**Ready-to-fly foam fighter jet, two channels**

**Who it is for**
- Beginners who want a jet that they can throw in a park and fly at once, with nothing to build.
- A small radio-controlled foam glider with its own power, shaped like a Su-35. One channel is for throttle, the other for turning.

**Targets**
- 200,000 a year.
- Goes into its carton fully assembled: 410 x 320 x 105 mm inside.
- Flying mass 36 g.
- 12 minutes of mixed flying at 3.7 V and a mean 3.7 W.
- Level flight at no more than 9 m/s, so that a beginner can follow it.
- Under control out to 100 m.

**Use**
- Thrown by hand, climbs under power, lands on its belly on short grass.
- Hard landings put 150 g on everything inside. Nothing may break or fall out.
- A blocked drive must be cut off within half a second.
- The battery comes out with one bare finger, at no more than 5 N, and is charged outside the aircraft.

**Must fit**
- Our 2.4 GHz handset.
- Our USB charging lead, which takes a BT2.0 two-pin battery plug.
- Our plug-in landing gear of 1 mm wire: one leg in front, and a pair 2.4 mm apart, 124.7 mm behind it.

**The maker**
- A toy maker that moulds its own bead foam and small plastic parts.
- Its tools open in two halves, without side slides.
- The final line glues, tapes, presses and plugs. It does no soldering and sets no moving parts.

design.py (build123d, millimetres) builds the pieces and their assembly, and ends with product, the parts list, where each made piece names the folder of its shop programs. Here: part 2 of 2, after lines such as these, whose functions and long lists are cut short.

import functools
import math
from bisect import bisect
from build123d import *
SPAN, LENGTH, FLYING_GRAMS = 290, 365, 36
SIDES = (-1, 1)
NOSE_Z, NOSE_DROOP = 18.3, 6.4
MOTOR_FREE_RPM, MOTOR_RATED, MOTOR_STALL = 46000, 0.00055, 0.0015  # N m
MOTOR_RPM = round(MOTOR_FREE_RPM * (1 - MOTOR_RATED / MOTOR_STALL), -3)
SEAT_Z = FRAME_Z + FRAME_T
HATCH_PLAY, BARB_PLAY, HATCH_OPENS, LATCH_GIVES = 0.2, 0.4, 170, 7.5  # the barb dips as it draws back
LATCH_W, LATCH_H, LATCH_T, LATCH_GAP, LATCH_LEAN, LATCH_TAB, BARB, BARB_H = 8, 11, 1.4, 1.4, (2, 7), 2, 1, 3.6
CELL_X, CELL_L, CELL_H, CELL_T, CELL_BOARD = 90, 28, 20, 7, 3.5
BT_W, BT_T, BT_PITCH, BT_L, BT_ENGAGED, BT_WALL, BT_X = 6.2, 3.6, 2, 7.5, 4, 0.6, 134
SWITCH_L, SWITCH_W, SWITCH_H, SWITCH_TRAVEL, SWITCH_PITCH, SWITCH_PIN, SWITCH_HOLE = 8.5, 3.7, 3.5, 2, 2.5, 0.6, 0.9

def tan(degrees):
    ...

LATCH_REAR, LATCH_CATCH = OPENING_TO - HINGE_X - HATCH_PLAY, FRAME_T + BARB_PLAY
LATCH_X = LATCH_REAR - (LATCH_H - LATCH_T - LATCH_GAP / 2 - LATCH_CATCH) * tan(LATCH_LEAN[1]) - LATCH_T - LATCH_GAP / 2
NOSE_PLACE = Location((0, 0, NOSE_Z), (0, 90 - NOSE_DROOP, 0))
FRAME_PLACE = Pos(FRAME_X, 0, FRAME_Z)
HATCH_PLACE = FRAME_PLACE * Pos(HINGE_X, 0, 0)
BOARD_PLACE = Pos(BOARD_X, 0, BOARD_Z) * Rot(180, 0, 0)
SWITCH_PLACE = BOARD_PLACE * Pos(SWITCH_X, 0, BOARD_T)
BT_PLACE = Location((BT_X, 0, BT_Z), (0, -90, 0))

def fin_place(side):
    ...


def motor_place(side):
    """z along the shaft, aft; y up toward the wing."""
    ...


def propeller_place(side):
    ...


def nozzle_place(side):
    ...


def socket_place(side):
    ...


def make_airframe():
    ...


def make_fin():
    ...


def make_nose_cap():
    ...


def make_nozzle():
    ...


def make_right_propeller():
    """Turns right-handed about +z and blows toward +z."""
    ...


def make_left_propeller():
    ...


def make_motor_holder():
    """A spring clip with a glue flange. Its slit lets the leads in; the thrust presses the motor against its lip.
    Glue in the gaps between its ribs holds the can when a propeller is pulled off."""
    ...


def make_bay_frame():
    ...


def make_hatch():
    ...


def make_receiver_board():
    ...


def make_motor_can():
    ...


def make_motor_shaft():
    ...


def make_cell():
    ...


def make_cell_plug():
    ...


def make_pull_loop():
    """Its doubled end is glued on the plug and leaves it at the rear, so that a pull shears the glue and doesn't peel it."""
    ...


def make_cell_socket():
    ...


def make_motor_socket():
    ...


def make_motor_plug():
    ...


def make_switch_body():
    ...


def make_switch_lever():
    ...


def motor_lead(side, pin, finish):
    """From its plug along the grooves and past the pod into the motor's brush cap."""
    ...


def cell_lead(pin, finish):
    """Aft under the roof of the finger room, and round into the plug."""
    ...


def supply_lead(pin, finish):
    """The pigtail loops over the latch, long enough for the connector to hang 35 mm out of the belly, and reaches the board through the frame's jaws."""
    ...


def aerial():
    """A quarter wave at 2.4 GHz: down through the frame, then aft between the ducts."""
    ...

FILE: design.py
if __name__ == "__main__":
    assembly = Compound(children=[
        Location() * make_airframe(),  # Airframe-1
        NOSE_PLACE * make_nose_cap(),  # Nose cap-1
        *[fin_place(side) * make_fin() for side in SIDES],  # Fin
        *[nozzle_place(side) * make_nozzle() for side in SIDES],  # Nozzle
        *[motor_place(side) * make_motor_holder() for side in SIDES],  # Motor holder
        *[motor_place(side) * make_motor_can() for side in SIDES],  # Motor can
        *[motor_place(side) * make_motor_shaft() for side in SIDES],  # Motor shaft
        propeller_place(-1) * make_left_propeller(),  # Left propeller-1
        propeller_place(1) * make_right_propeller(),  # Right propeller-1
        FRAME_PLACE * make_bay_frame(),  # Bay frame-1
        HATCH_PLACE * make_hatch(),  # Hatch-1
        BOARD_PLACE * make_receiver_board(),  # Receiver board-1
        SWITCH_PLACE * make_switch_body(),  # Switch body-1
        SWITCH_PLACE * make_switch_lever(),  # Switch lever-1
        *[socket_place(side) * make_motor_socket() for side in SIDES],  # Motor socket
        *[socket_place(side) * make_motor_plug() for side in SIDES],  # Motor plug
        Pos(CELL_X, 0, SEAT_Z + 0.05) * make_cell(),  # Cell-1
        BT_PLACE * make_cell_plug(),  # Cell plug-1
        BT_PLACE * make_pull_loop(),  # Pull loop-1
        BT_PLACE * Pos(0, 0, BT_L - BT_ENGAGED) * make_cell_socket(),  # Cell socket-1
    ])

    YELLOW, BLACK, WHITE = "#fbe03a plastic", "black plastic", "white plastic"
    MOTOR = "coreless motor 7 x 16, shaft 1, 3.7 V, 46000 rpm, one CW and one CCW"
    SWITCH = "slide switch SPDT, 8.5 x 3.7, 2 mm travel, lever 4"
    NAMES = {-1: ("left", "Left", 1), 1: ("right", "Right", 2)}

    product = {
        "name": "Two-channel foam jet Su-35",
        "yearly": 200000,
        "pieces": {
            "Airframe": {"folder": "airframe", "material": "foam", "finish": YELLOW},
            "Fin": {"folder": "fin", "material": "foam", "finish": YELLOW},
            "Nose cap": {"folder": "nose_cap", "material": "rubber", "finish": "black rubber"},
            "Nozzle": {"folder": "nozzle", "material": "HIPS", "finish": BLACK},
            "Motor holder": {"folder": "motor_holder", "material": "ABS", "finish": BLACK, "flexible": True},
            "Left propeller": {"folder": "left_propeller", "material": "PP", "finish": BLACK},
            "Right propeller": {"folder": "right_propeller", "material": "PP", "finish": BLACK},
            "Bay frame": {"folder": "bay_frame", "material": "ABS", "finish": BLACK},
            "Hatch": {"folder": "hatch", "material": "ABS", "finish": BLACK},
            "Receiver board": {"folder": "receiver_board", "material": "FR4", "finish": "green"},
            "Motor can": {"bought": MOTOR, "material": "steel, nickel plated", "finish": "nickel", "grams": 2.5},
            "Motor shaft": {"bought": MOTOR, "material": "stainless steel", "finish": "steel", "grams": 0.15},
            "Switch body": {"bought": SWITCH, "material": "zinc steel", "finish": "zinc steel", "grams": 0.24},
            "Switch lever": {"bought": SWITCH, "material": "pom", "finish": BLACK, "grams": 0.04},
            "Motor socket": {"bought": "JST PH 2.0 side-entry socket S2B-PH-K, 2 pins, 2 A", "material": "PA66", "finish": WHITE, "grams": 0.15},
            "Motor plug": {"bought": "JST PH 2.0 plug PHR-2, 2 pins, 2 A", "material": "PA66", "finish": WHITE, "grams": 0.1},
            "Cell": {"bought": "lithium polymer pouch cell 702028, 3.7 V, 220 mAh, 20 C, with protection board", "material": "foil pouch, lithium polymer", "finish": "silver foil", "grams": 5.8},
            "Cell plug": {"bought": "BT2.0 battery plug, 2 contacts, 9 A", "material": "PA66", "finish": WHITE, "grams": 0.2},
            "Pull loop": {"bought": "polyester ribbon 5 x 0.2, glued on the plug by the cell's maker", "material": "polyester", "finish": "red plastic", "grams": 0.1},
            "Cell socket": {"bought": "BT2.0 in-line socket, 2 solid pins, 9 A", "material": "PA66", "finish": WHITE, "grams": 0.2},
        },
        "bodies": {
            "airframe": ["Airframe-1"],
            **{f"{name} rotor": [f"Motor shaft-{n}", f"{Name} propeller-1"] for name, Name, n in NAMES.values()},
            "hatch": ["Hatch-1"],
            "switch lever": ["Switch lever-1"],
        },
        "joins": [
            ["Nose cap-1", "Airframe-1", "glue"],
            ["Bay frame-1", "Airframe-1", "glue"],
            ["Receiver board-1", "Bay frame-1", "glue"],
            ["Switch body-1", "Receiver board-1", "solder"],
            ["Cell plug-1", "Cell socket-1", "press"],
            ["Pull loop-1", "Cell plug-1", "glue"],
            *[join for name, Name, n in NAMES.values() for join in (
                [f"Fin-{n}", "Airframe-1", "glue"],
                [f"Nozzle-{n}", "Airframe-1", "glue"],
                [f"Motor holder-{n}", "Airframe-1", "glue"],
                [f"Motor can-{n}", f"Motor holder-{n}", "clamp"],
                [f"Motor can-{n}", f"Motor holder-{n}", "glue"],
                [f"{Name} propeller-1", f"Motor shaft-{n}", "press"],
                [f"Motor socket-{n}", "Receiver board-1", "solder"],
                [f"Motor plug-{n}", f"Motor socket-{n}", "press"],
            )],
        ],
        "joints": [
            *[{"name": f"{name} propeller", "type": "hinge", "on": "airframe", "moves": f"{name} rotor", "at": list(motor_place(side).position), "axis": [side, 0, 0]}
              for side, (name, Name, n) in NAMES.items()],
            {"name": "power", "type": "slide", "on": "airframe", "moves": "switch lever", "at": list(SWITCH_PLACE.position), "axis": [1, 0, 0],
             "range": [0, SWITCH_TRAVEL], "holds_by": ["Switch lever-1", "Switch body-1"]},
            {"name": "hatch", "type": "hinge", "on": "airframe", "moves": "hatch", "at": list(HATCH_PLACE.position), "axis": [0, 1, 0],
             "range": [0, HATCH_OPENS], "after": {"latch": LATCH_GIVES}, "lifted": True},
        ],
        "limbs": [{"name": "latch", "of": "Hatch-1", "box": [[LATCH_X, -LATCH_W / 2 - 0.5, -LATCH_TAB - 1], [LATCH_REAR + 2, LATCH_W / 2 + 0.5, LATCH_H + 1]],
                   "at": list((HATCH_PLACE * Pos(LATCH_X, 0, LATCH_H - LATCH_T / 2)).position), "axis": [0, 1, 0], "range": [0, LATCH_GIVES]}],
        "stops": [
            {"joint": "hatch", "at": 0, "between": ["Hatch-1", "Airframe-1"]},
            {"joint": "hatch", "at": HATCH_OPENS, "between": ["Hatch-1", "Airframe-1"]},
            *[{"joint": "power", "at": end, "between": ["Switch lever-1", "Switch body-1"]} for end in (0, SWITCH_TRAVEL)],
        ],
        "drives": [{"joint": f"{name} propeller", "by": [f"Motor can-{n}", f"Motor shaft-{n}"], "rated": MOTOR_RATED, "peak": MOTOR_STALL, "speed": MOTOR_RPM * 6}
                   for name, Name, n in NAMES.values()],
        "balances": True,
        # VBAT   cell, 3.7 V, 220 mAh, 4.4 A at most, behind its protection board; 0.8 A cruising, 1.6 A climbing, 4 A with both motors blocked:
        #        red and black 24 AWG leads, 9 A connector and pigtail to J1
        # VSW    VBAT behind Q3, which the slide switch SW1 turns on: switching off cuts both motors and the logic
        # +3V0   regulator U4 on VSW, 30 mA: controller U1, radio U2, gyro U3, lamp D3
        # Left motor    0.8 A for 0.13 N of thrust, 2 A stalled: MOSFET Q1 with flyback diode D1, 2 A socket J2; CW, with red (+) and blue leads
        # Right motor   0.8 A for 0.13 N of thrust, 2 A stalled: MOSFET Q2 with flyback diode D2, 2 A socket J3; CCW, with white (+) and black leads
        # CW and CCW are seen from behind, onto the shaft's end; the outer pin of each socket is plus.
        # Each returns through its own shunt, R10 and R12. If one shows a blocked propeller for 0.2 s, U1 cuts the motors until the throttle has been closed.
        # U1 does the same if a driven motor gives no voltage between its pulses for 0.2 s: three sensing lines, with dividers, read VSW and the drains of Q1 and Q2.
        # Radio         wire aerial on J4. There are no brakes or encoders.
        # Clear tape holds the motor leads in their grooves; glue seals their way out of the bay and holds pigtail and aerial. Neither is drawn
        "cables": [
            cell_lead(-1, "red pvc"), cell_lead(1, "black pvc"), supply_lead(-1, "red pvc"), supply_lead(1, "black pvc"),
            motor_lead(-1, -1, "red pvc"), motor_lead(-1, 1, "blue pvc"), motor_lead(1, -1, "white pvc"), motor_lead(1, 1, "black pvc"),
            aerial(),
        ],
        "order": [
            {"put": ["Airframe-1"]},
            *[step for name, Name, n in NAMES.values() for step in (
                {"group": f"{name} drive", "steps": [
                    {"put": [f"Motor can-{n}", f"Motor shaft-{n}"]},
                    {"put": [f"{Name} propeller-1"], "from": [1, 0, 0], "travel": 10},  # while the brush cap is backed up
                    {"put": [f"Motor holder-{n}"], "from": [-1, 0, 0], "travel": 20}]},
                {"put": [f"@{name} drive"], "from": [0, 0, -1], "travel": 40},
            )],
            {"group": "receiver", "steps": [
                {"put": ["Receiver board-1"]},
                {"put": ["Switch body-1", "Switch lever-1"], "from": [0, 0, -1], "travel": 10},
                {"put": ["Motor socket-1", "Motor socket-2"], "from": [0, 0, -1], "travel": 10}]},
            {"group": "bay", "steps": [
                {"put": ["Bay frame-1"]},
                {"put": ["Hatch-1"], "from": [0, 0, 1], "travel": 15},
                {"put": ["@receiver"], "from": [0, 0, 1], "travel": 15},
                {"put": ["Motor plug-1", "Motor plug-2"], "from": [1, 0, 0], "travel": 15}]},  # on the motors' leads, before these are laid in their grooves
            # The socket comes on the board's pigtail, and cell and plug go in last, through the open hatch
            {"group": "looped plug", "steps": [{"put": ["Cell plug-1"]}, {"put": ["Pull loop-1"], "from": [0, 0, 1], "travel": 10}]},
            {"group": "cell connector", "steps": [{"put": ["Cell socket-1"]}, {"put": ["@looped plug"], "from": [1, 0, 0], "travel": 10}]},
            {"put": ["@cell connector"], "from": [0, 0, -1], "travel": 35},
            {"put": ["Cell-1"], "from": [0, 0, -1], "travel": 35},
            {"put": ["@bay"], "from": [0, 0, -1], "travel": 25},
            *[{"put": [f"Fin-{n}"], "from": [0, 0, 1], "travel": 20} for n in (1, 2)],
            {"put": ["Nozzle-1", "Nozzle-2"], "from": [1, 0, 0], "travel": 20},
            {"put": ["Nose cap-1"], "from": [-1, 0, -tan(NOSE_DROOP)], "travel": 40},
        ],
        "show": [
            {"move": {"power": SWITCH_TRAVEL}, "seconds": 0.4},
            {"move": {"left propeller": 1440, "right propeller": 1440}, "seconds": 2, "steady": True},
            {"move": {"left propeller": 2880, "right propeller": 1800}, "seconds": 1.5, "steady": True},
            {"move": {"left propeller": 3240, "right propeller": 3240}, "seconds": 1.5, "steady": True},
            {"move": {"power": 0}, "seconds": 0.4},
        ],
        "spec": {"size": [LENGTH, SPAN, 95], "grams": FLYING_GRAMS, "volts": 3.7, "watts": 3.7, "run_hours": 0.2},
    }
